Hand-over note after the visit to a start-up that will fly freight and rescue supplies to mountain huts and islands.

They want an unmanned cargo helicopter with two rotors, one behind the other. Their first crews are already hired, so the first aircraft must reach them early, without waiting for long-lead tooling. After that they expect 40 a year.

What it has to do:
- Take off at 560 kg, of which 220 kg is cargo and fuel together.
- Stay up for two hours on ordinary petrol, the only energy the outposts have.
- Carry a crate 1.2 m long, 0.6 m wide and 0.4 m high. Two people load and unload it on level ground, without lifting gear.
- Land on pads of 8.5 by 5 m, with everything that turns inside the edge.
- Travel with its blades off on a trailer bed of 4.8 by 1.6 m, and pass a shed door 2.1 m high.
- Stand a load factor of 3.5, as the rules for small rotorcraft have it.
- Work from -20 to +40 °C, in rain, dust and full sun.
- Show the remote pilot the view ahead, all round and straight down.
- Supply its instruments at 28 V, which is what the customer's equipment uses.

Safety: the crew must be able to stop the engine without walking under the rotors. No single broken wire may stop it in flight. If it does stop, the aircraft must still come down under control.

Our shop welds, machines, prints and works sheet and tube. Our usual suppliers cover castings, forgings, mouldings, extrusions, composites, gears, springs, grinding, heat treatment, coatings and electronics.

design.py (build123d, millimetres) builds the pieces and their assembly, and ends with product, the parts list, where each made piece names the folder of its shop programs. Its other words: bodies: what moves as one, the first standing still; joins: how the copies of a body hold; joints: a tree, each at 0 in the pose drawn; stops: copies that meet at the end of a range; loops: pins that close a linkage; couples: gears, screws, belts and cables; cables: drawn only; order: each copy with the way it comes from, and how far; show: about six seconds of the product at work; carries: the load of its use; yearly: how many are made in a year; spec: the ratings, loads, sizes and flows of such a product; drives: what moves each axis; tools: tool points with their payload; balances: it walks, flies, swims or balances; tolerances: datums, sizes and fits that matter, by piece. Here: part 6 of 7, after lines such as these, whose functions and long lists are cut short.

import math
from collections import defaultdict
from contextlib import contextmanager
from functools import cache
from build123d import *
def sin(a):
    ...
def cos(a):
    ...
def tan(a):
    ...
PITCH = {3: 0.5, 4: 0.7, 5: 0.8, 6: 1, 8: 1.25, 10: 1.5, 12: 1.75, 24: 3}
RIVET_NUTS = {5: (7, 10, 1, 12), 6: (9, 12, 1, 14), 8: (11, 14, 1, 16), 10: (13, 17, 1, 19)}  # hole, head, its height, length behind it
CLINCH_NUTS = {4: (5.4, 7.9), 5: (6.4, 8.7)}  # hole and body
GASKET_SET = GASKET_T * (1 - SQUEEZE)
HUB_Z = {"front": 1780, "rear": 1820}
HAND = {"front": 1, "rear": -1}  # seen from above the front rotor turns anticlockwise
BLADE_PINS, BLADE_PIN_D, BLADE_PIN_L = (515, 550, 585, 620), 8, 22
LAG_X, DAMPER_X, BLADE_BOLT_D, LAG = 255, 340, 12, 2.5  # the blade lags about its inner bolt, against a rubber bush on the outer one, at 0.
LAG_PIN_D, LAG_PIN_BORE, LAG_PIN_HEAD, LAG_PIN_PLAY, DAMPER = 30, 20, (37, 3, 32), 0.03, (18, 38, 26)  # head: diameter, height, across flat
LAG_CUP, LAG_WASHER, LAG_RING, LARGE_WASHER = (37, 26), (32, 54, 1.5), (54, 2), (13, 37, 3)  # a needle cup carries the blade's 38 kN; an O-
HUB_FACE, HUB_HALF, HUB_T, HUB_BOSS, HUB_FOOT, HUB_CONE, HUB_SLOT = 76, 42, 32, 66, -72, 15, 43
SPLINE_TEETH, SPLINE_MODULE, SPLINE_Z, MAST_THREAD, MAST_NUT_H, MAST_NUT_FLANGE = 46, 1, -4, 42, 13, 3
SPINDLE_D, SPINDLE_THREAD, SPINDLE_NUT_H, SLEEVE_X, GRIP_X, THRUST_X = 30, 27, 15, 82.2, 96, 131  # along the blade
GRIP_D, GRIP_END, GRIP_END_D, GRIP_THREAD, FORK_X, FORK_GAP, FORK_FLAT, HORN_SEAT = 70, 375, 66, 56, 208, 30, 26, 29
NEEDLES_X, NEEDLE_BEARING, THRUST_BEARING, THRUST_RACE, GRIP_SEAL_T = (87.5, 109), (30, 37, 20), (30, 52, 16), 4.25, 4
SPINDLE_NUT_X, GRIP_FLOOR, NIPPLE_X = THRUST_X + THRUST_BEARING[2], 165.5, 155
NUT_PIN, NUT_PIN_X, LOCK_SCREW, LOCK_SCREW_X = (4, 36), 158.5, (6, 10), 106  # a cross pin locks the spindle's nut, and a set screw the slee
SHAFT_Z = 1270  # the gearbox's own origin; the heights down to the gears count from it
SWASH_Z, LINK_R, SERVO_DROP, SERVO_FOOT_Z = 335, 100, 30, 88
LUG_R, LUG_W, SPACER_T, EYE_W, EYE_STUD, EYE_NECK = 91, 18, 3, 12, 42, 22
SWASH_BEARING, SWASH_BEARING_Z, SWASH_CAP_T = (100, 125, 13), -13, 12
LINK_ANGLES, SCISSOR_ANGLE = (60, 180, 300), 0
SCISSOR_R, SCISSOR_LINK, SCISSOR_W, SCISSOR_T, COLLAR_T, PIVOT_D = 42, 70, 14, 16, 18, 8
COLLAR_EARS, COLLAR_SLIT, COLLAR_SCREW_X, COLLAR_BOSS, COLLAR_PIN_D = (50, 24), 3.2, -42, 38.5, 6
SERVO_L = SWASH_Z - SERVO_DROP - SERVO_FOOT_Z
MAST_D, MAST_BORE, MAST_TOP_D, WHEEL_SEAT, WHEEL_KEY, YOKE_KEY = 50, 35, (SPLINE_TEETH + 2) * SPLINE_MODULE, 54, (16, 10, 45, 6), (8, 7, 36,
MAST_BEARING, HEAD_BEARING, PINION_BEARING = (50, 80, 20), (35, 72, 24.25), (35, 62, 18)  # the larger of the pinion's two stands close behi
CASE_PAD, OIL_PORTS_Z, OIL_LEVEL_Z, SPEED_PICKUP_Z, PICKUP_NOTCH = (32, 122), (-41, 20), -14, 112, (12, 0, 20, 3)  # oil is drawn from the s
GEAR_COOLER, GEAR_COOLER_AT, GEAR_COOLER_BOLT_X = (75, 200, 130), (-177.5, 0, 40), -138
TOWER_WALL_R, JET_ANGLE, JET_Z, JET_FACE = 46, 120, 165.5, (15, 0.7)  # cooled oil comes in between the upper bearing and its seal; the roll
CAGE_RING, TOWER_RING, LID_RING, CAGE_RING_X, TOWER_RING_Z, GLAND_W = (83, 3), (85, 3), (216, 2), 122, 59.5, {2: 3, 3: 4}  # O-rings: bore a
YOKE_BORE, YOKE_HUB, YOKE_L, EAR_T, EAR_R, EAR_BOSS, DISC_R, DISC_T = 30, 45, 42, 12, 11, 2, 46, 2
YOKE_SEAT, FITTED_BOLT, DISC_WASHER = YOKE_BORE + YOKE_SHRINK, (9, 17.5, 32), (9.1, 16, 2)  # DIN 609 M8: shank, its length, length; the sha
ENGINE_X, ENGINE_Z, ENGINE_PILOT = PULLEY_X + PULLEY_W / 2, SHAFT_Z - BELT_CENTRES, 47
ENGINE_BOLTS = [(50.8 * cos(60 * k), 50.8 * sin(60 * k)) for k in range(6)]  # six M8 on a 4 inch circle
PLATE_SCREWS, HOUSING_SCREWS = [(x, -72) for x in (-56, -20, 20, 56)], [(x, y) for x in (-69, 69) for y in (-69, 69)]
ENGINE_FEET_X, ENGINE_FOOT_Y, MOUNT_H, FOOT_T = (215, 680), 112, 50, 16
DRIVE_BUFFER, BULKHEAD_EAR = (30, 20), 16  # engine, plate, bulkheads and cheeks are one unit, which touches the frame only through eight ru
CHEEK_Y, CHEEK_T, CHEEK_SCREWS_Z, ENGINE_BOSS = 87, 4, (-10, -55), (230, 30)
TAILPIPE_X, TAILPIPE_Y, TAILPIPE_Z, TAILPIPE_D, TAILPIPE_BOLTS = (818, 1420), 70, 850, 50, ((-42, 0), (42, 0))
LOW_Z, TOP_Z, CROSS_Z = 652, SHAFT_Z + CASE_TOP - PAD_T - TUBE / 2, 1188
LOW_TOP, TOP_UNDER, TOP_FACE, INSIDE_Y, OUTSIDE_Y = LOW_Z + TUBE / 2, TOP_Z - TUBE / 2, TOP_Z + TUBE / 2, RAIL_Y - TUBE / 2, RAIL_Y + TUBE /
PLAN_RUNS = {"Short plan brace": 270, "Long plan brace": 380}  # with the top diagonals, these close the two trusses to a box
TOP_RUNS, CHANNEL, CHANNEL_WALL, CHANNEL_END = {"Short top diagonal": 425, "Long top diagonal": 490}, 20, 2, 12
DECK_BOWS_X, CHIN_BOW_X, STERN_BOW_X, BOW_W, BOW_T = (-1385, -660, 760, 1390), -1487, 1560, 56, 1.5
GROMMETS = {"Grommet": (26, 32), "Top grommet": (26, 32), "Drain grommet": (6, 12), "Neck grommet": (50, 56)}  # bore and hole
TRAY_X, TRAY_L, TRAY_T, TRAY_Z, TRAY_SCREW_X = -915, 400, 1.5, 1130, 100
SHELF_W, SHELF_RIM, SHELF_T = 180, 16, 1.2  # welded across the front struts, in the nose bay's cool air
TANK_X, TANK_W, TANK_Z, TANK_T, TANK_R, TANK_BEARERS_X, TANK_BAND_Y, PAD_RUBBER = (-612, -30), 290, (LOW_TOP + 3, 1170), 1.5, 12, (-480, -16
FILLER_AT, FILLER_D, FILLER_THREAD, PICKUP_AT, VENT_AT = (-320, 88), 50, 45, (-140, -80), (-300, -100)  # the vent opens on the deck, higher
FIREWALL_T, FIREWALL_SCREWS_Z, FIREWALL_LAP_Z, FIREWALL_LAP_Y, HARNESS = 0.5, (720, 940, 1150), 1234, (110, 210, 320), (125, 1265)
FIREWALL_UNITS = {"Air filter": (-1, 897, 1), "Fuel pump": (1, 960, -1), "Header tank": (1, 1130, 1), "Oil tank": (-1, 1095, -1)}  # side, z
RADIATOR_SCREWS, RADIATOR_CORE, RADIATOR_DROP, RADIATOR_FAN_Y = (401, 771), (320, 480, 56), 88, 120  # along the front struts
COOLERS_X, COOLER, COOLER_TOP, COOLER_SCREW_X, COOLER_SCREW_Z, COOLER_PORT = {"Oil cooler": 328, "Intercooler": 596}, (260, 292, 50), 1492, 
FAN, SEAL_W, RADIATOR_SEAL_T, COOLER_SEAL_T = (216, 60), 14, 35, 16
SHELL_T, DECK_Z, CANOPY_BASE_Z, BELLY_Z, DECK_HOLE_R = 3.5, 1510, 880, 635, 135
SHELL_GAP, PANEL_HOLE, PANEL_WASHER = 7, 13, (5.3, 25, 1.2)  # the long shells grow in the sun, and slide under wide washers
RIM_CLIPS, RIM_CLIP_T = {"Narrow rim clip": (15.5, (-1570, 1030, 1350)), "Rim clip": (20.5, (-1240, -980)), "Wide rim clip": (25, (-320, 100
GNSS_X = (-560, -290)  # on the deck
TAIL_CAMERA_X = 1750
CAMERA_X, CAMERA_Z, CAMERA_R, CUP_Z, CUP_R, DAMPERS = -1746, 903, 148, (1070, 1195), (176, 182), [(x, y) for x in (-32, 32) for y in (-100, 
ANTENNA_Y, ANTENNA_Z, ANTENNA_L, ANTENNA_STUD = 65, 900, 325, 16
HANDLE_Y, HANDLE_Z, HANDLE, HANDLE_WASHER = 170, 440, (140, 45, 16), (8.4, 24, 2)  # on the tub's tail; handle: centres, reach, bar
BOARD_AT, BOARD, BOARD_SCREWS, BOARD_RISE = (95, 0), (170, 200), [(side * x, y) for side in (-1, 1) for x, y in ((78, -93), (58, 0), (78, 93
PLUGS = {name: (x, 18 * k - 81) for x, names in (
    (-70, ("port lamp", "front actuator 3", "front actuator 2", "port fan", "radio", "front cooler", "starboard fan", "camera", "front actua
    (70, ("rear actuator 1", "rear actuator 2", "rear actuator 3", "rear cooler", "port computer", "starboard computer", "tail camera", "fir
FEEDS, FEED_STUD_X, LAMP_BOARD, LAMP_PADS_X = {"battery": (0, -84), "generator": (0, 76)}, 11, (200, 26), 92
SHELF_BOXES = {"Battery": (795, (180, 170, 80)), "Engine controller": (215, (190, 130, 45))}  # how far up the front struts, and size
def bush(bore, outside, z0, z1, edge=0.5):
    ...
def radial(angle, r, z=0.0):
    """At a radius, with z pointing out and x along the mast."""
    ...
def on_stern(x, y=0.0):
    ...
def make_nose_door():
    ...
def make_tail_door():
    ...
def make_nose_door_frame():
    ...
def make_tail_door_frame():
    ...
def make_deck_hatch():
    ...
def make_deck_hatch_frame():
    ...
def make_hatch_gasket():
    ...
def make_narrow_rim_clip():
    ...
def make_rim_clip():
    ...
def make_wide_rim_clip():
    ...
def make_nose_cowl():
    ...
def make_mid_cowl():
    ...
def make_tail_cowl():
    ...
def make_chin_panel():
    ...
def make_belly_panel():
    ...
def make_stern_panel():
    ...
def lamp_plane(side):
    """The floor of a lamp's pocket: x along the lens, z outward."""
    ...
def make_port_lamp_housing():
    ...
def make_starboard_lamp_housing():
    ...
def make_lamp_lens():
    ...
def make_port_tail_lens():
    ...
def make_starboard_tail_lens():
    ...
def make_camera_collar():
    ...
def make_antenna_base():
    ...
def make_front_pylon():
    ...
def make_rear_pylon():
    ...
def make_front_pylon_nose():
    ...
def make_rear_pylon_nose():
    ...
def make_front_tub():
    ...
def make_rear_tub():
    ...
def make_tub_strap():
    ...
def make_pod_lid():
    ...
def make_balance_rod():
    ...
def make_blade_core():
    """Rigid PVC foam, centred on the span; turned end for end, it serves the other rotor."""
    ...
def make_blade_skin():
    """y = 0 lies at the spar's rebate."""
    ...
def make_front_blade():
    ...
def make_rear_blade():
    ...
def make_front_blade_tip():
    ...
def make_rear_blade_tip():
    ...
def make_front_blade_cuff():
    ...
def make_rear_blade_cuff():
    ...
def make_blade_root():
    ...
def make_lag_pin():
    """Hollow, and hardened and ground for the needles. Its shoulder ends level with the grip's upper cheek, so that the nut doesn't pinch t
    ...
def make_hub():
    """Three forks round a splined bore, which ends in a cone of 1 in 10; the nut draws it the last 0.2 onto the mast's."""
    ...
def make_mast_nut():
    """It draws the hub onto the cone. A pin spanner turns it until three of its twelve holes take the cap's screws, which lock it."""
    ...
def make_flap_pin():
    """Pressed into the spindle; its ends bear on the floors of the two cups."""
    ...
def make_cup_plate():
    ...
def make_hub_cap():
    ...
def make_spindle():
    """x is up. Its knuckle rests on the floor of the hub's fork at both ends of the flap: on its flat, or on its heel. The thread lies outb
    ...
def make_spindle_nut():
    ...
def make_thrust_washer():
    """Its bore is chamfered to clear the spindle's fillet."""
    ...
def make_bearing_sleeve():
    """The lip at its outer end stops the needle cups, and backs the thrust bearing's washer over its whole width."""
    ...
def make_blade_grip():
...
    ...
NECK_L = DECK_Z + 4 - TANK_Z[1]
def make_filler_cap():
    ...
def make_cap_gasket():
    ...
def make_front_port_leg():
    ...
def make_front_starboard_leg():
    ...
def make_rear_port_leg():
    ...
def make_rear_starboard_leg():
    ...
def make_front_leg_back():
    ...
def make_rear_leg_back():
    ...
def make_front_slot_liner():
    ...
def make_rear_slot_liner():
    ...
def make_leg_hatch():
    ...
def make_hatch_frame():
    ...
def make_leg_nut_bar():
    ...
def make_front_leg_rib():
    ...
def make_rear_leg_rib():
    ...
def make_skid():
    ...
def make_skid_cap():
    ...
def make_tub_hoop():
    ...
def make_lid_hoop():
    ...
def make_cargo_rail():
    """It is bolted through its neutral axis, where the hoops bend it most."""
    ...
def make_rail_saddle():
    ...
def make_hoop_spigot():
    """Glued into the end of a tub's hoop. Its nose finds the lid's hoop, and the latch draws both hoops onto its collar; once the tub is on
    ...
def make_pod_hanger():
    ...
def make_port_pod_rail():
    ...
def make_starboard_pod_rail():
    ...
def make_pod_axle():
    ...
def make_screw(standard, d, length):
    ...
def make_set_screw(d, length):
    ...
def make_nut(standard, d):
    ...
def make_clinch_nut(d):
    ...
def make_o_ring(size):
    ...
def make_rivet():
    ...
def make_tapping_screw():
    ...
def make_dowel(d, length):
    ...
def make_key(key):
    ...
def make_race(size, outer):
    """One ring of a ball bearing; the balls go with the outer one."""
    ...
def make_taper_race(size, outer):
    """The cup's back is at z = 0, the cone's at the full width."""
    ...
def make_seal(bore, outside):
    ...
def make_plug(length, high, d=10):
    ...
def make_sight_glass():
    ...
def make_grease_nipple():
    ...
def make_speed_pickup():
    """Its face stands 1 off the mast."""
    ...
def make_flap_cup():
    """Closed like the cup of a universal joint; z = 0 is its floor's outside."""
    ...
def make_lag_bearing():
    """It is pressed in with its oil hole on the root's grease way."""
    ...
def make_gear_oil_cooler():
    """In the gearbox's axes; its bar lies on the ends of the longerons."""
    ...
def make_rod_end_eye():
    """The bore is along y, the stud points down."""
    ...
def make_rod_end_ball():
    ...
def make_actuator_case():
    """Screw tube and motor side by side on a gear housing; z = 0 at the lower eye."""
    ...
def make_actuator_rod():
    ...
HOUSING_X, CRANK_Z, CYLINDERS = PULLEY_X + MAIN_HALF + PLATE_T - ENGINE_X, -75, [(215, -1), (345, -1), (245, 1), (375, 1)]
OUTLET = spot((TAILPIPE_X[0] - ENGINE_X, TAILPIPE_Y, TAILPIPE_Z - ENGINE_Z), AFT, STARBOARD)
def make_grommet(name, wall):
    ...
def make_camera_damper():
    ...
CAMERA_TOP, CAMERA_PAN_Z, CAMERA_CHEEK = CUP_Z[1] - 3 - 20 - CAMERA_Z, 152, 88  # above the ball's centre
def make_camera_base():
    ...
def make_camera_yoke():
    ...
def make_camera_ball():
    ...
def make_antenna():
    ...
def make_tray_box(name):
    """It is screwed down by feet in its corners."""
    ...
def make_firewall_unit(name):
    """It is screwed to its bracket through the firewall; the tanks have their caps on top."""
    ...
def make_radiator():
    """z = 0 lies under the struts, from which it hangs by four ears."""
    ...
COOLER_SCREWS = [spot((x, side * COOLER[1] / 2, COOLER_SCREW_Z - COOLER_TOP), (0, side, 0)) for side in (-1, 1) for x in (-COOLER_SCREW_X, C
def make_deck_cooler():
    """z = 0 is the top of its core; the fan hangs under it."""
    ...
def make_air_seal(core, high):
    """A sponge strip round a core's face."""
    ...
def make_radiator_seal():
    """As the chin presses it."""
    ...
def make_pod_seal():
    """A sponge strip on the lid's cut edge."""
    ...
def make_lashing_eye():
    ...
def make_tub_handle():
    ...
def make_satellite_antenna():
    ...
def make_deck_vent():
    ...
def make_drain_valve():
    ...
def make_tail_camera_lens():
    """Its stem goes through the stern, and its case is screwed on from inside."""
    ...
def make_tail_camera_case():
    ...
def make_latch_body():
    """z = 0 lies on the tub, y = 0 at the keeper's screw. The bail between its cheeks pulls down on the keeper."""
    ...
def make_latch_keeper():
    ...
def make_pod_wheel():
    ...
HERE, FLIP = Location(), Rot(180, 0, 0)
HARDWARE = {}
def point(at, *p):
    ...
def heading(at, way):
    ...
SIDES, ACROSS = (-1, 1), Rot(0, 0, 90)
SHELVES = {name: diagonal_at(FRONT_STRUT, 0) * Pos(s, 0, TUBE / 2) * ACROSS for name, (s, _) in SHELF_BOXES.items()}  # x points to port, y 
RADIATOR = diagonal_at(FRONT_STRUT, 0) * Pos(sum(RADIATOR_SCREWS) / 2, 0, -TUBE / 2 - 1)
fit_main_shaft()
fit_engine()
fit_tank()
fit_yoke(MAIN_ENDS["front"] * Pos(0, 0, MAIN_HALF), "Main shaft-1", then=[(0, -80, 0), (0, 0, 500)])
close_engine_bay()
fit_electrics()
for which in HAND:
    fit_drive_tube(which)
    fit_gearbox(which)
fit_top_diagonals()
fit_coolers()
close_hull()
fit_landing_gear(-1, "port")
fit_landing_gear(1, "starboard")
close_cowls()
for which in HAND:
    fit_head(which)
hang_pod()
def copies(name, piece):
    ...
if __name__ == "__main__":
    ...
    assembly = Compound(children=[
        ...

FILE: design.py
        *copies("Header tank", make_firewall_unit("Header tank")),  # Header tank
        *copies("Oil tank", make_firewall_unit("Oil tank")),  # Oil tank
        *copies("Engine bay strut", make_engine_bay_strut()),  # Engine bay strut
        *copies("Strut sleeve", make_strut_sleeve()),  # Strut sleeve
        *copies("Hexagon bolt M8x40", make_screw("ISO4017", 8, 40)),  # Hexagon bolt M8x40
        *copies("Nose tray", make_nose_tray()),  # Nose tray
        *copies("Clinch nut M4", make_clinch_nut(4)),  # Clinch nut M4
        *copies("Standoff", bush(4, 7.1, 0, BOARD_RISE, 0)),  # Standoff
        *copies("Power board", make_power_board()),  # Power board
        *copies("Button screw M4x8", make_screw("ISO7380", 4, 8)),  # Button screw M4x8
        *copies("Flight computer", make_tray_box("Flight computer")),  # Flight computer
        *copies("Radio", make_tray_box("Radio")),  # Radio
        *copies("Shelf", make_shelf()),  # Shelf
        *copies("Battery", make_tray_box("Battery")),  # Battery
        *copies("Engine controller", make_tray_box("Engine controller")),  # Engine controller
        *copies("Camera collar", make_camera_collar()),  # Camera collar
        *copies("Camera base", make_camera_base()),  # Camera base
        *copies("Camera yoke", make_camera_yoke()),  # Camera yoke
        *copies("Camera ball", make_camera_ball()),  # Camera ball
        *copies("Camera damper", make_camera_damper()),  # Camera damper
        *copies("Button screw M6x10", make_screw("ISO7380", 6, 10)),  # Button screw M6x10
        *copies("Front drive tube", make_front_drive_tube()),  # Front drive tube
        *copies("Tube end", make_tube_end()),  # Tube end
        *copies("Tube rivet", make_rivet()),  # Tube rivet
        *copies("Gearbox case", make_gearbox_case()),  # Gearbox case
        *copies("Drain plug", make_plug(6, 6)),  # Drain plug
        *copies("Oil elbow", make_plug(8, 17)),  # Oil elbow
        *copies("Sight glass", make_sight_glass()),  # Sight glass
        *copies("Mast bearing inner ring", make_taper_race(MAST_BEARING, outer=False)),  # Mast bearing inner ring
        *copies("Mast bearing outer ring", make_taper_race(MAST_BEARING, outer=True)),  # Mast bearing outer ring
        *copies("Pinion cage", make_pinion_cage()),  # Pinion cage
        *copies("Cage shim", make_cage_shim()),  # Cage shim
        *copies("Cage O-ring", make_o_ring(CAGE_RING)),  # Cage O-ring
        *copies("Pinion head bearing inner ring", make_taper_race(HEAD_BEARING, outer=False)),  # Pinion head bearing inner ring
        *copies("Pinion head bearing outer ring", make_taper_race(HEAD_BEARING, outer=True)),  # Pinion head bearing outer ring
        *copies("Pinion bearing inner ring", make_taper_race(PINION_BEARING, outer=False)),  # Pinion bearing inner ring
        *copies("Pinion bearing outer ring", make_taper_race(PINION_BEARING, outer=True)),  # Pinion bearing outer ring
        *copies("Pinion spacer", make_pinion_spacer()),  # Pinion spacer
        *copies("Bevel pinion", make_bevel_pinion()),  # Bevel pinion
        *copies("Input seal", make_seal(YOKE_HUB, PINION_BEARING[1])),  # Input seal
        *copies("Front mast", make_front_mast()),  # Front mast
        *copies("Wheel key", make_key(WHEEL_KEY)),  # Wheel key
        *copies("Bevel wheel", make_bevel_wheel()),  # Bevel wheel
        *copies("Wheel spacer", make_wheel_spacer()),  # Wheel spacer
        *copies("Gearbox lid", make_gearbox_lid()),  # Gearbox lid
        *copies("Lid O-ring", make_o_ring(LID_RING)),  # Lid O-ring
        *copies("Cap screw M6x25", make_screw("ISO4762", 6, 25)),  # Cap screw M6x25
        *copies("Breather", make_plug(8, 22)),  # Breather
        *copies("Mast tower", make_mast_tower()),  # Mast tower
        *copies("Tower shim", make_tower_shim()),  # Tower shim
        *copies("Tower O-ring", make_o_ring(TOWER_RING)),  # Tower O-ring
        *copies("Mast seal", make_seal(MAST_D, 72)),  # Mast seal
        *copies("Swash guide", make_swash_guide()),  # Swash guide
        *copies("Speed pickup", make_speed_pickup()),  # Speed pickup
        *copies("Oil jet", make_plug(8, 15, 8)),  # Oil jet
        *copies("Actuator foot", make_actuator_foot()),  # Actuator foot
        *copies("Cap screw M6x20", make_screw("ISO4762", 6, 20)),  # Cap screw M6x20
        *copies("Guide collar", make_guide_collar()),  # Guide collar
        *copies("Collar pin 6x12", make_dowel(COLLAR_PIN_D, 12)),  # Collar pin 6x12
        *copies("Fixed ring", make_fixed_ring()),  # Fixed ring
        *copies("Turning ring", make_turning_ring()),  # Turning ring
        *copies("Swash bearing inner ring", make_race(SWASH_BEARING, outer=False)),  # Swash bearing inner ring
        *copies("Swash bearing outer ring", make_race(SWASH_BEARING, outer=True)),  # Swash bearing outer ring
        *copies("Bearing retainer", make_bearing_retainer()),  # Bearing retainer
        *copies("Button screw M4x10", make_screw("ISO7380", 4, 10)),  # Button screw M4x10
        *copies("Swash ball", make_swash_ball()),  # Swash ball
        *copies("Swash cap", make_swash_cap()),  # Swash cap
        *copies("Cap screw M4x20", make_screw("ISO4762", 4, 20)),  # Cap screw M4x20
        *copies("Mast collar", make_mast_collar()),  # Mast collar
        *copies("Collar pin 6x18", make_dowel(COLLAR_PIN_D, 18)),  # Collar pin 6x18
        *copies("Eye spacer", make_eye_spacer()),  # Eye spacer
        *copies("Scissor arm", make_scissor_arm()),  # Scissor arm
        *copies("Scissor link", make_scissor_link()),  # Scissor link
        *copies("Pivot pin", make_dowel(PIVOT_D, 2 * SCISSOR_W)),  # Pivot pin
        *copies("Jam nut M8", make_nut("ISO4035", 8)),  # Jam nut M8
        *copies("Rod end eye", make_rod_end_eye()),  # Rod end eye
        *copies("Rod end ball", make_rod_end_ball()),  # Rod end ball
        *copies("Cap screw M8x30", make_screw("ISO4762", 8, 30)),  # Cap screw M8x30
        *copies("Actuator case", make_actuator_case()),  # Actuator case
        *copies("Actuator rod", make_actuator_rod()),  # Actuator rod
        *copies("Cap screw M10x20", make_screw("ISO4762", 10, 20)),  # Cap screw M10x20
        *copies("Gear oil cooler", make_gear_oil_cooler()),  # Gear oil cooler
        *copies("Hexagon bolt M6x16", make_screw("ISO4017", 6, 16)),  # Hexagon bolt M6x16
        *copies("Rear drive tube", make_rear_drive_tube()),  # Rear drive tube
        *copies("Rear mast", make_rear_mast()),  # Rear mast
        *copies("Diagonal washer", bush(6.4, 18, 0, TRAY_T, 0)),  # Diagonal washer
        *copies("Short top diagonal", make_short_top_diagonal()),  # Short top diagonal
        *copies("Long top diagonal", make_long_top_diagonal()),  # Long top diagonal
        *copies("Button screw M6x16", make_screw("ISO7380", 6, 16)),  # Button screw M6x16
        *copies("Radiator", make_radiator()),  # Radiator
        *copies("Radiator seal", make_radiator_seal()),  # Radiator seal
        *copies("Oil cooler", make_deck_cooler()),  # Oil cooler

        *copies("Cooler seal", make_air_seal(COOLER, COOLER_SEAL_T)),  # Cooler seal
        *copies("Cooler foot", make_cooler_foot()),  # Cooler foot
        *copies("Intercooler", make_deck_cooler()),  # Intercooler
        *copies("Button screw M5x12", make_screw("ISO7380", 5, 12)),  # Button screw M5x12
        *copies("Belly panel", make_belly_panel()),  # Belly panel
        *copies("Drain grommet", make_grommet("Drain grommet", SHELL_T)),  # Drain grommet
        *copies("Drain valve", make_drain_valve()),  # Drain valve
        *copies("Chin panel", make_chin_panel()),  # Chin panel
        *copies("Port lamp housing", make_port_lamp_housing()),  # Port lamp housing
        *copies("Lamp board", make_lamp_board()),  # Lamp board
        *copies("Lamp lens", make_lamp_lens()),  # Lamp lens
        *copies("Starboard lamp housing", make_starboard_lamp_housing()),  # Starboard lamp housing
        *copies("Stern panel", make_stern_panel()),  # Stern panel
        *copies("Port tail lens", make_port_tail_lens()),  # Port tail lens
        *copies("Starboard tail lens", make_starboard_tail_lens()),  # Starboard tail lens
        *copies("Tail camera lens", make_tail_camera_lens()),  # Tail camera lens
        *copies("Tail camera case", make_tail_camera_case()),  # Tail camera case
        *copies("Panel washer", bush(*PANEL_WASHER[:2], 0, PANEL_WASHER[2], 0)),  # Panel washer
        *copies("Antenna base", make_antenna_base()),  # Antenna base
        *copies("Button screw M5x25", make_screw("ISO7380", 5, 25)),  # Button screw M5x25
        *copies("Antenna", make_antenna()),  # Antenna
        *copies("Skid", make_skid()),  # Skid
        *copies("Front port leg", make_front_port_leg()),  # Front port leg
        *copies("Hatch frame", make_hatch_frame()),  # Hatch frame
        *copies("Front slot liner", make_front_slot_liner()),  # Front slot liner
        *copies("Front leg back", make_front_leg_back()),  # Front leg back
        *copies("Leg nut bar", make_leg_nut_bar()),  # Leg nut bar
        *copies("Front leg rib", make_front_leg_rib()),  # Front leg rib
        *copies("Rear port leg", make_rear_port_leg()),  # Rear port leg
        *copies("Rear slot liner", make_rear_slot_liner()),  # Rear slot liner
        *copies("Rear leg back", make_rear_leg_back()),  # Rear leg back
        *copies("Rear leg rib", make_rear_leg_rib()),  # Rear leg rib
        *copies("Leg hatch", make_leg_hatch()),  # Leg hatch
        *copies("Skid cap", make_skid_cap()),  # Skid cap
        *copies("Front starboard leg", make_front_starboard_leg()),  # Front starboard leg
        *copies("Rear starboard leg", make_rear_starboard_leg()),  # Rear starboard leg
        *copies("Nose cowl", make_nose_cowl()),  # Nose cowl
        *copies("Narrow rim clip", make_narrow_rim_clip()),  # Narrow rim clip
        *copies("Rim clip", make_rim_clip()),  # Rim clip
        *copies("Deck hatch frame", make_deck_hatch_frame()),  # Deck hatch frame
        *copies("Mid cowl", make_mid_cowl()),  # Mid cowl
        *copies("Wide rim clip", make_wide_rim_clip()),  # Wide rim clip
        *copies("Neck grommet", make_grommet("Neck grommet", SHELL_T)),  # Neck grommet
        *copies("Satellite antenna", make_satellite_antenna()),  # Satellite antenna
        *copies("Deck vent", make_deck_vent()),  # Deck vent
        *copies("Tail cowl", make_tail_cowl()),  # Tail cowl
        *copies("Hatch gasket", make_hatch_gasket()),  # Hatch gasket
        *copies("Deck hatch", make_deck_hatch()),  # Deck hatch
        *copies("Nose door frame", make_nose_door_frame()),  # Nose door frame
        *copies("Tail door frame", make_tail_door_frame()),  # Tail door frame
        *copies("Insert M4", bush(4, 5, -8, 0, 0)),  # Insert M4
        *copies("Nose door", make_nose_door()),  # Nose door
        *copies("Tail door", make_tail_door()),  # Tail door
        *copies("Cap gasket", make_cap_gasket()),  # Cap gasket
        *copies("Filler cap", make_filler_cap()),  # Filler cap
        *copies("Hub", make_hub()),  # Hub
        *copies("Spindle", make_spindle()),  # Spindle
        *copies("Thrust washer", make_thrust_washer()),  # Thrust washer
        *copies("Bearing sleeve", make_bearing_sleeve()),  # Bearing sleeve
        *copies("Needle bearing", bush(NEEDLE_BEARING[0] + 0.04, NEEDLE_BEARING[1], 0, NEEDLE_BEARING[2])),  # Needle bearing
        *copies("Grip seal", bush(SPINDLE_D, NEEDLE_BEARING[1], 0, GRIP_SEAL_T)),  # Grip seal
        *copies("Thrust bearing shaft washer", bush(*THRUST_BEARING[:2], THRUST_BEARING[2] - THRUST_RACE, THRUST_BEARING[2], 0.3)),  # Thrust bearing shaft washer
        *copies("Thrust bearing rollers", bush(THRUST_BEARING[0] + 2, THRUST_BEARING[1], 0, THRUST_BEARING[2] - THRUST_RACE - 0.03, 0.3)),  # Thrust bearing rollers
        *copies("Spindle nut", make_spindle_nut()),  # Spindle nut
        *copies("Nut pin", make_dowel(*NUT_PIN)),  # Nut pin
        *copies("Blade grip", make_blade_grip()),  # Blade grip
        *copies("Sleeve lock screw", make_set_screw(*LOCK_SCREW)),  # Sleeve lock screw
        *copies("Grease nipple", make_grease_nipple()),  # Grease nipple
        *copies("Flap pin", make_flap_pin()),  # Flap pin
        *copies("Flap bearing", make_flap_cup()),  # Flap bearing
        *copies("Cup plate", make_cup_plate()),  # Cup plate
        *copies("Mast nut", make_mast_nut()),  # Mast nut
        *copies("Front pitch link", make_front_pitch_link()),  # Front pitch link
        *copies("Left-hand jam nut", make_nut("ISO4035", 8)),  # Left-hand jam nut
        *copies("Left-hand rod end eye", make_rod_end_eye()),  # Left-hand rod end eye
        *copies("Left-hand rod end ball", make_rod_end_ball()),  # Left-hand rod end ball
        *copies("Pitch horn", make_pitch_horn()),  # Pitch horn
        *copies("Hub cap", make_hub_cap()),  # Hub cap
        *copies("Cap screw M6x30", make_screw("ISO4762", 6, 30)),  # Cap screw M6x30
        *copies("Front pylon", make_front_pylon()),  # Front pylon
        *copies("Cap screw M5x16", make_screw("ISO4762", 5, 16)),  # Cap screw M5x16
        *copies("Front pylon nose", make_front_pylon_nose()),  # Front pylon nose
        *copies("Pylon screw", make_tapping_screw()),  # Pylon screw
        *copies("Blade root", make_blade_root()),  # Blade root
        *copies("Lag bearing", make_lag_bearing()),  # Lag bearing
        *copies("Lag washer", bush(*LAG_WASHER[:2], 0, LAG_WASHER[2], 0)),  # Lag washer
        *copies("Lag O-ring", make_o_ring(LAG_RING)),  # Lag O-ring
        *copies("Lag damper", bush(*DAMPER[:2], -DAMPER[2] / 2, DAMPER[2] / 2)),  # Lag damper
        *copies("Lag damper sleeve", bush(BLADE_BOLT_D + 0.1, DAMPER[0], -FORK_GAP / 2, FORK_GAP / 2)),  # Lag damper sleeve
        *copies("Front blade cuff", make_front_blade_cuff()),  # Front blade cuff
        *copies("Front blade", make_front_blade()),  # Front blade
        *copies("Balance rod", make_balance_rod()),  # Balance rod
        *copies("Blade core", make_blade_core()),  # Blade core
        *copies("Blade skin", make_blade_skin()),  # Blade skin
        *copies("Blade pin", make_dowel(BLADE_PIN_D, BLADE_PIN_L)),  # Blade pin
        *copies("Front blade tip", make_front_blade_tip()),  # Front blade tip
        *copies("Lag pin", make_lag_pin()),  # Lag pin
        *copies("Large washer M12", bush(*LARGE_WASHER[:2], 0, LARGE_WASHER[2], 0)),  # Large washer M12
        *copies("Countersunk bolt M12x70", make_screw("ISO10642", 12, 70)),  # Countersunk bolt M12x70
        *copies("Rear pitch link", make_rear_pitch_link()),  # Rear pitch link
        *copies("Rear pylon", make_rear_pylon()),  # Rear pylon
        *copies("Rear pylon nose", make_rear_pylon_nose()),  # Rear pylon nose
        *copies("Rear blade cuff", make_rear_blade_cuff()),  # Rear blade cuff
        *copies("Rear blade", make_rear_blade()),  # Rear blade
        *copies("Rear blade tip", make_rear_blade_tip()),  # Rear blade tip
        *copies("Pod hanger", make_pod_hanger()),  # Pod hanger
        *copies("Pod lid", make_pod_lid()),  # Pod lid
        *copies("Lid hoop", make_lid_hoop()),  # Lid hoop
        *copies("Pod seal", make_pod_seal()),  # Pod seal
        *copies("Port pod rail", make_port_pod_rail()),  # Port pod rail
        *copies("Starboard pod rail", make_starboard_pod_rail()),  # Starboard pod rail
        *copies("Hexagon bolt M10x90", make_screw("ISO4017", 10, 90)),  # Hexagon bolt M10x90
        *copies("Front tub", make_front_tub()),  # Front tub
        *copies("Rear tub", make_rear_tub()),  # Rear tub
        *copies("Tub strap", make_tub_strap()),  # Tub strap
        *copies("Tub hoop", make_tub_hoop()),  # Tub hoop
        *copies("Rail saddle", make_rail_saddle()),  # Rail saddle
        *copies("Cargo rail", make_cargo_rail()),  # Cargo rail
        *copies("Lashing eye", make_lashing_eye()),  # Lashing eye
        *copies("Hoop spigot", make_hoop_spigot()),  # Hoop spigot
        *copies("Tub handle", make_tub_handle()),  # Tub handle
        *copies("Large washer M8", bush(*HANDLE_WASHER[:2], 0, HANDLE_WASHER[2], 0)),  # Large washer M8
        *copies("Pod axle", make_pod_axle()),  # Pod axle
        *copies("Pod wheel", make_pod_wheel()),  # Pod wheel
        *copies("Button screw M10x20", make_screw("ISO7380", 10, 20)),  # Button screw M10x20
        *copies("Latch body", make_latch_body()),  # Latch body
        *copies("Latch keeper", make_latch_keeper()),  # Latch keeper
        *copies("Button screw M8x30", make_screw("ISO7380", 8, 30)),  # Button screw M8x30
    ])

WHITE, GREY, MID_GREY, BLACK = "#e9ebef paint", "#3d3f42 paint", "#6b6d70 paint", "#1b1b1d paint"
STEEL, ALLOY, CASE_STEEL, STAINLESS = "structural steel S355", "alloy steel 42CrMo4", "case-hardening steel 16MnCr5", "stainless steel 304"
BAR, STRONG, SHEET, EXTRUDED = "aluminium 6061-T6", "aluminium 7075-T6", "aluminium 5052-H32", "aluminium 6063-T6"
MADE = {  # material and finish
    ("ABS", WHITE): ["Nose cowl", "Tail cowl"],
    ("PC-ABS V0", WHITE): ["Mid cowl", "Deck hatch"],
    ("PA12", WHITE): ["Nose door", "Tail door"],
    ("PC-ABS V0", GREY): ["Belly panel", "Stern panel"],
    ("ABS", GREY): ["Chin panel", "Camera collar", "Front tub", "Rear tub", "Pod lid", "Port pod rail", "Starboard pod rail"],
    ("ABS", "black plastic"): ["Tub strap"],
    ("PA12", GREY): ["Front pylon", "Rear pylon", "Front pylon nose", "Rear pylon nose", "Port lamp housing", "Starboard lamp housing", "Antenna base"],
    ("PA12", BLACK): ["Front blade cuff", "Rear blade cuff"],
    ("PA12", "#a9abad paint"): ["Front blade tip", "Rear blade tip", "Port tail lens", "Starboard tail lens"],
    ("PA12", MID_GREY): ["Skid cap"],
    ("PA12", "black plastic"): ["Hoop spigot", "Nose door frame", "Tail door frame"],
    ("rubber EPDM", "black rubber"): ["Hatch gasket", *RIM_CLIPS],
    (EXTRUDED, "aluminium"): [*TOP_RUNS],
    ("PC", "#8c1616 plastic"): ["Lamp lens"],
    ("FR4", "green plastic"): ["Power board", "Lamp board"],
    ("acetal (POM)", "white plastic"): ["Swash ball"],
    ("rubber NBR", "black rubber"): ["Tank pad", "Pickup gasket", "Cap gasket"],
    ("phosphor bronze", "bronze"): ["Thrust washer"],
    (BAR, BLACK): ["Front blade", "Rear blade"],
    (SHEET, BLACK): ["Blade skin"],
    ("foam", "grey foam"): ["Blade core"],
    (EXTRUDED, MID_GREY): ["Skid"],
    (SHEET, MID_GREY): ["Front port leg", "Front starboard leg", "Rear port leg", "Rear starboard leg", "Front leg back", "Rear leg back", "Front slot liner", "Rear slot liner", "Leg hatch", "Hatch frame"],
    (SHEET, "aluminium"): ["Tank bottom", "Tank top", "Tank side", "Tank drain side", "Drain tube", "Nose tray", "Deck hatch frame", "Front leg rib", "Rear leg rib", "Tank baffle", "Tank web", "Drive cheek", "Cooler foot"],
    (STRONG, "black anodised aluminium"): ["Hub", "Bearing sleeve", "Blade grip", "Blade root", "Pitch horn", "Front pitch link", "Rear pitch link", "Fixed ring", "Turning ring", "Swash cap", "Mast collar", "Guide collar", "Scissor arm", "Scissor link"],
    (STRONG, "aluminium"): ["Tube end", "Engine pulley", "Actuator foot"],
    (BAR, "black anodised aluminium"): ["Hub cap", "Filler cap"],
    (BAR, "aluminium"): ["Gearbox case", "Gearbox lid", "Mast tower", "Swash guide", "Pinion cage", "Bulkhead", "Engine plate", "Idler", "Front drive tube", "Rear drive tube", "Filler neck", "Tank sump", "Drain boss", "Leg nut bar", "Pod hanger", "Pod axle", "Lid hoop", "Cargo rail"],
    (ALLOY, "blackened steel"): ["Front mast", "Rear mast", "Spindle", "Shaft yoke", "Eye spacer", "Spindle nut", "Mast nut"],
    (CASE_STEEL, "blackened steel"): ["Lag pin", "Main shaft", "Shaft pulley"],
    ("bearing steel 100Cr6", "steel"): ["Flap pin"],
    (CASE_STEEL, "steel"): ["Bevel wheel", "Bevel pinion"],
    (STAINLESS, "stainless steel"): ["Firewall", "Firewall top", "Tailpipe", "Tailpipe flange", "Tailpipe hanger", "Tower shim", "Cage shim", "Bearing retainer", "End washer", "Cup plate", "Balance rod"],
    (STEEL, "blackened steel"): ["Wheel spacer", "Pinion spacer", "Idler stud", "Idler spacer", "Idler sleeve"],
    (STEEL, "#55585c paint"): ["Top longeron", "Lower longeron", "Post", "Firewall post", "Cross tube", "Front strut", "Rear strut", "Tailpipe strut", "Tank bay brace", "Engine bay strut", "Engine bearer", "Pad", "Deck bow", "Keel bow",
                               "Camera hanger", "Tall unit bracket", "Short unit bracket", "Shelf", "Leg plate", "Front lower beam", "Front upper beam", "Rear lower beam", "Rear upper beam", "Strut sleeve", "Tub hoop", "Rail saddle", *SIDE_BRACE_L, *PLAN_RUNS]}


def thread(d, start, end, male=False, pitch=None):
    return {"male": male, "d": d, "pitch": pitch or PITCH[d], "from": list(start), "to": list(end)}


def along_z(d, z0, z1, points=((0, 0),), **words):
    return [thread(d, (x, y, z0), (x, y, z1), **words) for x, y in points]


def bought(name, grams, finish="steel", material="steel", threads=()):
    return {"bought": name, "grams": grams, "finish": finish, "material": material, **({"threads": list(threads)} if threads else {})}


def rings(name, sold_as, inner, outer):
    return {f"{name} inner ring": bought(sold_as, inner), f"{name} outer ring": bought(sold_as, outer)}


ENGINE_NAME = "turbocharged flat-four piston motor 105 kW for aircraft, with reduction gear and its torsional damper, centrifugal clutch, starter, generator 28 V 60 A, and insulating jackets on turbocharger and silencer"
ACTUATOR_NAME = "brushless ball-screw linear actuator 28 V 8 A, 1.5 kN, 50 mm, with driver, absolute encoder and power-off brake"
CAMERA_NAME, ROD_END_NAME = "camera gimbal with two servo motors 28 V 3 A and a slip ring, ball 296", "rod end M8, male, right-hand, bore 8, 10 kN"
TAIL_CAMERA_NAME = "fixed wide-angle camera 170 degrees, 28 V 0.2 A, sealed lens head M22 x 1 with screw-on electronics case"
THRUST_NAME, LATCH_NAME = "cylindrical roller thrust bearing 81206, 30 x 52 x 16, C 50 kN, C0 134 kN", "draw latch with keeper and safety catch, adjustable, 15 of take-up, 6 kN"
DAMPER_NAME, LEFT_END_NAME = "bonded damping bush 12 x 38 x 30 with steel sleeve, silicone, 900 N/mm, loss factor 0.4", ROD_END_NAME.replace("right", "left")
BOX_NAMES = {"Flight computer": ("flight computer 28 V 0.5 A with inertial unit, compass, barometer and satellite receiver", 350), "Radio": ("data link radio 900 MHz 28 V 1 A", 250),
             "Battery": ("lithium iron phosphate battery 25.6 V 15 Ah with protection, thermistor, main fuses and isolator switch", 3400), "Engine controller": ("engine control unit 28 V 6 A with rectifier, governor and two fan outputs", 1100)}
UNIT_NAMES = {"Air filter": ("air filter in its box, outlet 40", 450), "Fuel pump": ("twin fuel pump unit 28 V, 2 A each, with filter and shut-off valve", 1000), "Header tank": ("coolant header tank 0.7 l with pressure cap and level window", 200), "Oil tank": ("dry sump oil tank with filler cap and dipstick", 900)}
COOLER_NAMES = {"Oil cooler": ("oil cooler 260 x 292 x 50, 10 kW, with guarded fan 28 V 4 A", 2200), "Intercooler": ("charge air cooler 260 x 292 x 50, 10 kW, with guarded fan 28 V 4 A", 2300)}

PIECES = {name: {"folder": name.lower().replace(" ", "_"), "material": material, "finish": finish} for (material, finish), names in MADE.items() for name in names}
for cowl in ("Nose cowl", "Mid cowl", "Tail cowl"):
    PIECES[cowl]["inside"] = GREY
for end in HAND:
    PIECES[f"{end.title()} mast"]["threads"] = along_z(MAST_THREAD, *(HUB_Z[end] - SHAFT_Z + HUB_T + z for z in (2, MAST_NUT_H)), male=True, pitch=1.5)
PIECES["Mast nut"]["threads"] = along_z(MAST_THREAD, 0, MAST_NUT_H, pitch=1.5)
PIECES["Spindle"]["threads"] = along_z(SPINDLE_THREAD, SPINDLE_NUT_X + 3, SPINDLE_NUT_X + SPINDLE_NUT_H + 1, male=True, pitch=1.5)
PIECES["Spindle nut"]["threads"] = along_z(SPINDLE_THREAD, SPINDLE_NUT_X, SPINDLE_NUT_X + SPINDLE_NUT_H, pitch=1.5)
PIECES["Bearing sleeve"]["threads"] = along_z(GRIP_THREAD, GRIP_X + 3, THRUST_X, male=True, pitch=1.5)
PIECES["Blade grip"]["threads"] = along_z(GRIP_THREAD, GRIP_X, THRUST_X + 3, pitch=1.5)
PIECES["Filler neck"]["threads"] = along_z(FILLER_THREAD, NECK_L - 20, NECK_L, pitch=1.5)
PIECES["Drain boss"]["threads"] = along_z(10, 0, -9, pitch=1)
PIECES["Filler cap"]["threads"] = along_z(FILLER_THREAD, -14, -3, male=True, pitch=1.5)
PIECES |= {name: {"bought": size} for name, size in HARDWARE.items()}
PIECES |= {f"Rivet nut M{d}": bought(f"blind rivet nut M{d}, low head, steel", round(0.09 * d * d, 1), "zinc steel", threads=along_z(d, 1, -RIVET_NUTS[d][3])) for d in RIVET_NUTS}
PIECES |= {name: bought(*BOX_NAMES[name], "black anodised aluminium", "aluminium") for name in BOX_NAMES}
PIECES |= {name: bought(*UNIT_NAMES[name], "aluminium", "aluminium", along_z(5, 0, 10, unit_screws(side))) for name, (side, _, _) in FIREWALL_UNITS.items()}
PIECES |= {name: bought(*COOLER_NAMES[name], "aluminium", "aluminium", [thread(5, point(at), point(at, 0, 0, -10)) for at in COOLER_SCREWS]) for name in COOLERS_X}
PIECES |= {
    **{f"Clinch nut M{d}": {"bought": f"CLINCH M{d}"} for d in CLINCH_NUTS},
    **{f"{name} O-ring": {"bought": f"ORING {bore}x{cord}"} for name, (bore, cord) in (("Cage", CAGE_RING), ("Tower", TOWER_RING), ("Lid", LID_RING), ("Lag", LAG_RING))},
    "Insert M4": {"bought": "INSERT M4x8"}, "Jam nut M6": {"bought": "ISO4035 M6"}, "Washer M12": {"bought": "ISO7089 M12"}, "Standoff": {"bought": "STANDOFF M4x10"}, "Tube rivet": {"bought": "RIVET 5x8"}, "Pylon screw": {"bought": "TAPPING 3.5x13"},
    "Nut pin": {"bought": "ISO2338 4x36"}, "Sleeve lock screw": {"bought": "ISO4026 M6x10"}, "Pivot pin": {"bought": "ISO2338 8x28"}, "Blade pin": {"bought": "ISO2338 8x22"},
    "Idler bearing inner ring": {"bought": "BEARING 6204"}, "Idler bearing outer ring": {"bought": "BEARING 6204"},
    **rings("Main bearing", "deep groove ball bearing 6207-2RS C3, 35 x 72 x 17", 95, 195), **rings("Swash bearing", "thin section four-point bearing 100 x 125 x 13, sealed", 120, 190),
    **rings("Mast bearing", "taper roller bearing 32010, 50 x 80 x 20", 250, 120), **rings("Pinion bearing", "taper roller bearing 32007, 35 x 62 x 18", 150, 75),
    **rings("Pinion head bearing", "taper roller bearing 32207, 35 x 72 x 24.25, C 66 kN", 290, 145),
    "Needle bearing": bought("drawn cup needle bearing HK3020, 30 x 37 x 20", 39),
    "Thrust bearing shaft washer": bought(THRUST_NAME, 45), "Thrust bearing rollers": bought(THRUST_NAME, 80),
    "Grip seal": bought("sealing ring G 30 x 37 x 4 for needle bearings, nbr", 3, "black rubber", "rubber NBR"),
    "Grease nipple": bought("grease nipple DIN 71412 A M6", 3, "zinc steel", threads=along_z(6, 0, -5, male=True)),
    "Flap bearing": bought("full complement needle bearing cup with closed end and lip seal, 25 x 32 x 20, C0 55 kN", 45),
    "Lag bearing": bought("full complement drawn cup needle bearing 30 x 37 x 26 with oil hole, C 39 kN, C0 95 kN", 66),
    "Lag washer": bought("thrust washer 32 x 54 x 1.5, steel backed, PTFE lined", 17, "bronze", "bronze"), "Large washer M12": bought("large washer ISO 7093 M12, 13 x 37 x 3", 22, "zinc steel"),
    "Lag damper": bought(DAMPER_NAME, 30, "black rubber", "silicone"), "Lag damper sleeve": bought(DAMPER_NAME, 33),
    "Collar pin 6x12": {"bought": "ISO2338 6x12"}, "Collar pin 6x18": {"bought": "ISO2338 6x18"},
    "Left-hand rod end eye": bought(LEFT_END_NAME, 21.7, "blackened steel", threads=along_z(8, -EYE_STUD, -17, male=True)), "Left-hand rod end ball": bought(LEFT_END_NAME, 10.3, "chrome"),
    "Left-hand jam nut": bought("thin hexagon nut M8, left-hand", 3, "zinc steel", threads=along_z(8, 0, 4)),
    "Oil elbow": bought("banjo hose fitting M10 x 1 with sealing rings", 25, "zinc steel", threads=along_z(10, 0, -8, male=True, pitch=1)),
    "Oil jet": bought("banjo hose fitting M8 x 1 with a 1 mm jet and sealing rings", 16, "zinc steel", threads=along_z(8, 0, -8, male=True, pitch=1)),
    "Sight glass": bought("oil sight glass M16 x 1.5 with sealing ring", 12, "aluminium", "aluminium", along_z(16, 0, -8, male=True, pitch=1.5)),
    "Speed pickup": bought("Hall speed sensor M8 x 1 with sealing nut, 5 V", 20, "stainless steel", STAINLESS, along_z(8, 0, -15, male=True, pitch=1)),
    "Gear oil cooler": bought("gear oil cooler 1.2 kW with pump, filter, two outlets, guarded fan, and temperature and pressure sensors, 28 V 2 A", 1200, "black anodised aluminium", "aluminium"),
    "Freewheel": bought("sprag freewheel cage DC7221B, 72.217 x 88.877 x 21, 1279 N m", 185), "Freewheel bearing": bought("deep groove ball bearing 61814-2RS, 70 x 90 x 10, C0 13 kN", 140),
    "Mast seal": bought("rotary shaft seal 50 x 72 x 8, type A, fkm", 37, "black rubber", "rubber FKM"), "Input seal": bought("rotary shaft seal 45 x 62 x 8, type A, fkm", 26, "black rubber", "rubber FKM"),
    "Drain plug": bought("magnetic screw plug M10 x 1 with sealing ring", 10, "zinc steel", threads=along_z(10, 0, -6, male=True, pitch=1)),
    "Breather": bought("gearbox breather M10 x 1", 22, "brass", "brass", along_z(10, 0, -8, male=True, pitch=1)),
    "Yoke key": bought("parallel key DIN 6885 A 8 x 7 x 36", 15), "Wheel key": bought("parallel key DIN 6885 A 16 x 10 x 45", 52),
    "Rod end eye": bought(ROD_END_NAME, 21.7, "blackened steel", threads=along_z(8, -EYE_STUD, -17, male=True)), "Rod end ball": bought(ROD_END_NAME, 10.3, "chrome"),
    "Actuator case": bought(ACTUATOR_NAME, 720, "black anodised aluminium", "aluminium", along_z(8, EYE_NECK, EYE_NECK + 22)),
    "Actuator rod": bought(ACTUATOR_NAME, 130, "chrome", threads=along_z(8, SERVO_L - EYE_NECK, SERVO_L - EYE_NECK - 22)),
    "Engine": bought(ENGINE_NAME, 79000, "aluminium", "aluminium", [thread(8, point(OUTLET, x, y, 0), point(OUTLET, x, y, -14)) for x, y in TAILPIPE_BOLTS]
                     + [thread(10, (HOUSING_X, y, z), (HOUSING_X + 18, y, z)) for y, z in HOUSING_SCREWS]
                     + [thread(8, *[(ENGINE_BOSS[0], side * y, ENGINE_BOSS[1]) for y in (CHEEK_Y, CHEEK_Y - 20)]) for side in SIDES]),
    "Tailpipe lagging": bought("exhaust insulation sleeve 50 x 12, silica felt faced with foil, 1000 C", 110, "aluminium", "silica felt"),
    "Exhaust bellows": bought("exhaust flex pipe 50 x 200 with weld ends, liner and insulating jacket, stainless", 420, "stainless steel", STAINLESS),
    "Exhaust gasket": bought("exhaust flange gasket 48, two bolts at 84, mica on steel", 10, "steel", STAINLESS), "Wedge-lock washer": bought("wedge-lock washer pair M8, stainless", 1.6, "stainless steel", STAINLESS),
    "Engine clutch": bought(ENGINE_NAME, 4000, threads=along_z(8, 0, 18, ENGINE_BOLTS)),
    "Engine mount": bought("rubber buffer mount 50 x 50 M10, two tapped holes", 170, "black rubber", "rubber NR", along_z(10, 0, 10) + along_z(10, MOUNT_H, MOUNT_H - 10)),
    **{name: bought(f"rubber grommet, bore {bore}, for a hole of {hole}", hole / 8, "black rubber", "rubber CR") for name, (bore, hole) in GROMMETS.items()},
    "Disc pack": bought("disc pack for a flexible coupling, four stainless leaves of 0.5, bolt circle 92, 400 N m", 75, "stainless steel", "stainless spring steel 301"),
    "Disc washer": bought("radiused washer for disc packs 9 x 16 x 2, hardened", 2, "blackened steel"),
    "Fitted bolt": bought("fitted bolt DIN 609 M8 x 32, shank 9 k6, 10.9", 20, "blackened steel", threads=along_z(8, -FITTED_BOLT[1], -FITTED_BOLT[2], male=True)),
    "Belt": bought("toothed belt 1190-14M-55 with carbon cords, 130 kW", 520, "black rubber", "rubber PU"),
    "Radiator": bought("radiator 320 x 480 x 56, 45 kW, with two guarded fans 28 V 7 A", 5000, "black anodised aluminium", "aluminium"),
    "Radiator seal": bought("self-adhesive EPDM sponge strip 14 x 35", 90, "black foam", "foam"), "Cooler seal": bought("self-adhesive EPDM sponge strip 14 x 16", 28, "black foam", "foam"),
    "Pod seal": bought("self-adhesive EPDM sponge strip 3 x 3", 10, "black foam", "foam"),
    "Drive buffer": bought("rubber buffer mount 30 x 20 M8, stud 18 mm and tapped hole", 45, "black rubber", "rubber NR", along_z(8, 0, -18, male=True) + along_z(8, DRIVE_BUFFER[1], DRIVE_BUFFER[1] - 10)),
    "Panel washer": bought("mudguard washer 5.3 x 25 x 1.2, stainless", 4.4, "stainless steel", STAINLESS), "Diagonal washer": bought("plain washer 6.4 x 18 x 1.5", 2.6, "zinc steel"),
    "Lashing eye": bought("eye bolt DIN 580 M8", 50, "zinc steel", threads=along_z(8, 0, -13, male=True)),
    "Tub handle": bought("bow handle, 140 centres, 16 bar, tapped M8, 1 kN", 110, "black anodised aluminium", "aluminium", along_z(8, 0, 16, [(side * HANDLE[0] / 2, 0) for side in SIDES])),
    "Large washer M8": bought("large washer ISO 7093 M8, 8.4 x 24 x 2", 6, "zinc steel"),
    "Satellite antenna": bought("active GNSS antenna 60 x 20, three systems, M8 stud", 70, WHITE, "ABS", along_z(8, 0, -12, male=True)),
    "Fuel pickup": bought("fuel pickup with strainer, level sender, and a roll-over vent valve whose float keeps 3 per cent of air in the tank", 260, "aluminium", "aluminium"),
    "Deck vent": bought("fuel tank vent with rain cap and flame screen, hollow M8 stud", 15, WHITE, "aluminium", along_z(8, 0, -12, male=True)),
    "Drain elbow": bought("banjo hose fitting M10 x 1 for fuel, with sealing rings", 25, "zinc steel", threads=along_z(10, 0, -8, male=True, pitch=1)),
    "Drain valve": bought("self-closing fuel drain valve, push to open, with a 6 mm hose tail", 14, "brass", "brass"),
    "Tank band": {**bought("stainless band clamp 20 x 0.6", 200, "stainless steel", STAINLESS), "flexible": True},
    "Camera base": bought(CAMERA_NAME, 1300, GREY, "aluminium", along_z(6, CAMERA_TOP, CAMERA_TOP - 20, DAMPERS)), "Camera yoke": bought(CAMERA_NAME, 1400, GREY, "aluminium"), "Camera ball": bought(CAMERA_NAME, 3000, GREY, "aluminium"),
    "Camera damper": bought("rubber buffer mount 20 x 20 M6, stud 18 mm and tapped hole", 20, "black rubber", "rubber CR", along_z(6, 0, -18, male=True) + along_z(6, 20, 14)),
    "Antenna": bought("rod antenna 900 MHz, M8 stud", 45, GREY, "ABS", along_z(8, 0, ANTENNA_STUD, male=True, pitch=-1.25)),
    "Tail camera lens": bought(TAIL_CAMERA_NAME, 40, "black anodised aluminium", "aluminium", along_z(22, 0, -22, male=True, pitch=1)),
    "Tail camera case": bought(TAIL_CAMERA_NAME, 80, "black anodised aluminium", "aluminium", along_z(22, 0, 20, pitch=1)),
    "Latch body": bought(LATCH_NAME, 300, MID_GREY, "aluminium"), "Latch keeper": bought(LATCH_NAME, 150, "stainless steel", STAINLESS),
    "Pod wheel": bought("wheel 250 x 44, plain bore 20, knobbly solid tyre", 850, "black plastic", "PP")}

CABLES = []


def cable(d, *corners, finish="black rubber", last="airframe"):
    """Straight between its corners, which are bent at a little over three diameters."""
    p = [Vector(q) for q in corners]
    ways = [(b - a).normalized() for a, b in zip(p, p[1:])]
    marks = [(p[0], ways[0])]
    for q, a, b in zip(p[1:], ways, ways[1:]):
        back = max(3.3 * d * tan(a.get_angle(b) / 2), 1.5 * d)
        marks += [(q - a * back, a), (q + b * back, b)]
    marks.append((p[-1], ways[-1]))
    CABLES.append({"d": d, "finish": finish, "through": [[last if at is p[-1] else "airframe", point(Pos(at)), heading(HERE, way)] for at, way in marks]})


def plug(name, z):
    """Up from a socket of the power board."""
    x, y = (PLUGS | FEEDS)[name]
    return [(TRAY_X + BOARD_AT[0] + x, y, h) for h in (TRAY_Z + BOARD_RISE + 1.6, z)]


def lane(side, k, x1, x0=-560):
    """The harness runs inside the top longerons and through the firewall's grommets: a feed, with the k-th small lead beside it."""
    y, z = side * HARNESS[0] + 9 * cos(60 * k) * (k > 0), HARNESS[1] + 9 * sin(60 * k) * (k > 0)
    return [(x0, y, z), (x1, y, z)]


def through_firewall(name, x0, x1):
    y, z, _ = FIREWALL_PASSES[name]
    return [(x0, y, z), (x1, y, z)]

def lay_gearbox_leads(end, box):
    for k, angle in enumerate(LINK_ANGLES):
        name, y = f"{end} actuator {k + 1}", PLUGS[f"{end} actuator {k + 1}"][1]
        motor = [point(box * Rot(0, 0, angle), LINK_R + out, 37, SERVO_FOOT_Z + 80) for out in (60, 17)]
        round_box = [point(box, x, v, SERVO_FOOT_Z + 80 - 25 * (k == 1)) for x, v in (((200, 80), (90, 200)), ((200, -60), (110, -150), (-70, -150), (-160, -90)), ((230, -40),))[k]]
        if end == "front":
            approach = [*plug(name, 1230), (-960, (110, -70, -85)[k], 1230), (-1010, (70, -70, -85)[k], 1400), (-1300, (70, -60, -45)[k], 1412 + 8 * k)]
        else:
            approach = [*plug(name, 1215), *lane(-1, k + 1, 1210), (1280 - 12 * k, -118 + 8 * k, 1380), (1340 - 12 * k, (-80, 60, 40)[k], 1430)]
        cable(6, *approach, *round_box, *motor, last=f"{name} case")
    x, _, z = GEAR_COOLER_AT
    for port, rise in zip(OIL_PORTS_Z, (-10, 20)):
        cable(8, *(point(box, *p) for p in ((-7, CASE_PAD[1] + 10, port), (-60, CASE_PAD[1] + 10, port), (x, CASE_PAD[1] + 10, rise), (x, GEAR_COOLER[1] / 2, rise))))
    top = z + GEAR_COOLER[2] / 2
    jet = [point(radial(JET_ANGLE, r, JET_Z)) for r in (TOWER_WALL_R + 14, 105)]
    cable(6, *(point(box, *p) for p in (*jet, (x, 85, JET_Z), (x, 85, top))))
    cable(4, *(point(box, *p) for p in ((64, 0, SPEED_PICKUP_Z), (150, 0, SPEED_PICKUP_Z), (110, 170, SPEED_PICKUP_Z), (-90, 170, top + 25), (x, 60, top + 25), (x, 60, top))))
    approach = [*plug("front cooler", 1195), (-1150, -100, 1195)] if end == "front" else [*plug("rear cooler", 1200), *lane(-1, 4, 1380)]
    way = -HAND[end]
    cable(5, *approach, *(point(box, u, way * v, w) for u, v, w in ((150, 125, -20), (90, 138, -14), (-110, 138, -10), (x, 138, 0), (x, GEAR_COOLER[1] / 2, 0))))


def on_box(name, x, y, rise=0):
    """Over the lid of the battery or the engine controller."""
    return point(SHELVES[name], x, y, SHELF_T + SHELF_BOXES[name][1][2] + rise)


def down_to_controller(x, y):
    """From the top of the harness, down between the tray and the tank."""
    return [(-680, -x, 1150), (-680, -x, 1000), on_box("Engine controller", x, y, 70), on_box("Engine controller", x, y)]


def lay_leads():
    cable(10, *plug("battery", 1275), (-1130, -84, 1275), on_box("Battery", 60, 40, 60), on_box("Battery", 60, 40), finish="red rubber")
    cable(10, *plug("generator", 1215), (-680, 76, 1215), *down_to_controller(-70, 30)[1:], finish="red rubber")
    cable(6, *plug("engine controller", 1175), (-680, 55, 1175), *down_to_controller(-55, 30)[1:])
    cable(5, *plug("tail camera", 1195), (-680, 100, 1225), *lane(1, 2, 1330), (1560, 50, 1150), *(point(on_stern(TAIL_CAMERA_X), x, 0, 38) for x in (-60, -15)))
    for k, name in enumerate(("first pump", "second pump")):
        y, z = 240 + 30 * k, 1232 + 6 * k
        cable(4, *plug(name, z), (-680, 135, z), (-250, 135, z), (-250, y, z), (-45, y, z), (-45, y, 1035))
    cable(6, *plug("camera", 1218), (-1150, 125, 1218), *((x, INSIDE_Y - 4, TOP_Z) for x in (-1230, -1490)), (-1540, 138, 1205), (CAMERA_X + 120, 0, 1205), (CAMERA_X + 120, 0, CAMERA_Z + CAMERA_TOP))  # tied along the longeron, past the coupling
    cable(5, *plug("radio", 1190), (-1075, -9, 1190), (-1075, -9, 1159.5))
    for side, name, x in zip(SIDES, ("port", "starboard"), GNSS_X):
        lamp = lamp_plane(side).location
        cable(5, *plug(f"{name} computer", 1210), (-960, 45 * side, 1210), (-960, 45 * side, 1167.5))
        cable(3, (-1000, 100 * side, 1167.5), (-1000, 100 * side, 1250), (-600, 45 * side, 1250), (-600, 45 * side, 1420), (x, 0, 1420), (x, 0, DECK_Z - 12))
        cable(5, *plug(f"{name} fan", 1200), (-1160, 27 * side, 1200), *(point(RADIATOR, 0, -side * y, z) for y, z in ((RADIATOR_FAN_Y + 14, 60), (RADIATOR_FAN_Y + 14, FAN[1] - RADIATOR_DROP))))
        cable(3, *plug(f"{name} lamp", 1185), (-1150, 81 * side, 1185), (-1150, 250 * side, 1150), *(point(lamp, x, 0, z) for x, z in ((160, -40), (160, 14), (40 + LAMP_PADS_X, 14), (40 + LAMP_PADS_X, 1.6))))
        cable(4, (-1105, 30 * side, 1146), (-1150, 30 * side, 1146), (-1220, 115 * side, 1170), (-1440, 115 * side, 1170), *((CHIN_BOW_X - back, ANTENNA_Y * side, z) for back, z in ((25, 1146), (25, 985), (0, 946), (0, ANTENNA_Z + ANTENNA_STUD))))
    cable(10, on_box("Battery", 20, 65), on_box("Battery", 20, 65, 45), point(SHELVES["Engine controller"], 20, -30, 126), on_box("Engine controller", 20, -30), finish="red rubber")
    cable(10, on_box("Battery", -20, 65), on_box("Battery", -20, 65, 45), (-1000, -100, 1010), (-690, -125, 1010), (-690, -125, HARNESS[1]), *lane(-1, 0, 560)[1:], (640, 70, 1130), (640, 70, ENGINE_Z + 85), finish="red rubber")
    cable(12, *down_to_controller(-35, -20)[::-1], (-680, 100, HARNESS[1] - 40), *lane(1, 0, 520), (615, 0, 1150), (615, 0, ENGINE_Z + 15))
    for k, x in enumerate(COOLERS_X.values()):
        cable(4, *down_to_controller(45 + 15 * k, 30)[::-1], (-680, -100, 1230 - 10 * k), *lane(-1, 5 + k, x - 70), (x, -65, 1290), (x, -65, 1350), (x, -25, 1362), (x, -25, COOLER_TOP - COOLER[2] - FAN[1]))
    x, y = PICKUP_AT
    cable(4, (x, y, TANK_Z[1] + GASKET_SET + 22), (x, y, 1245), (-600, y, 1245), (-700, -100, 1245), (-975, -100, 1245), (-975, -100, 1167.5))
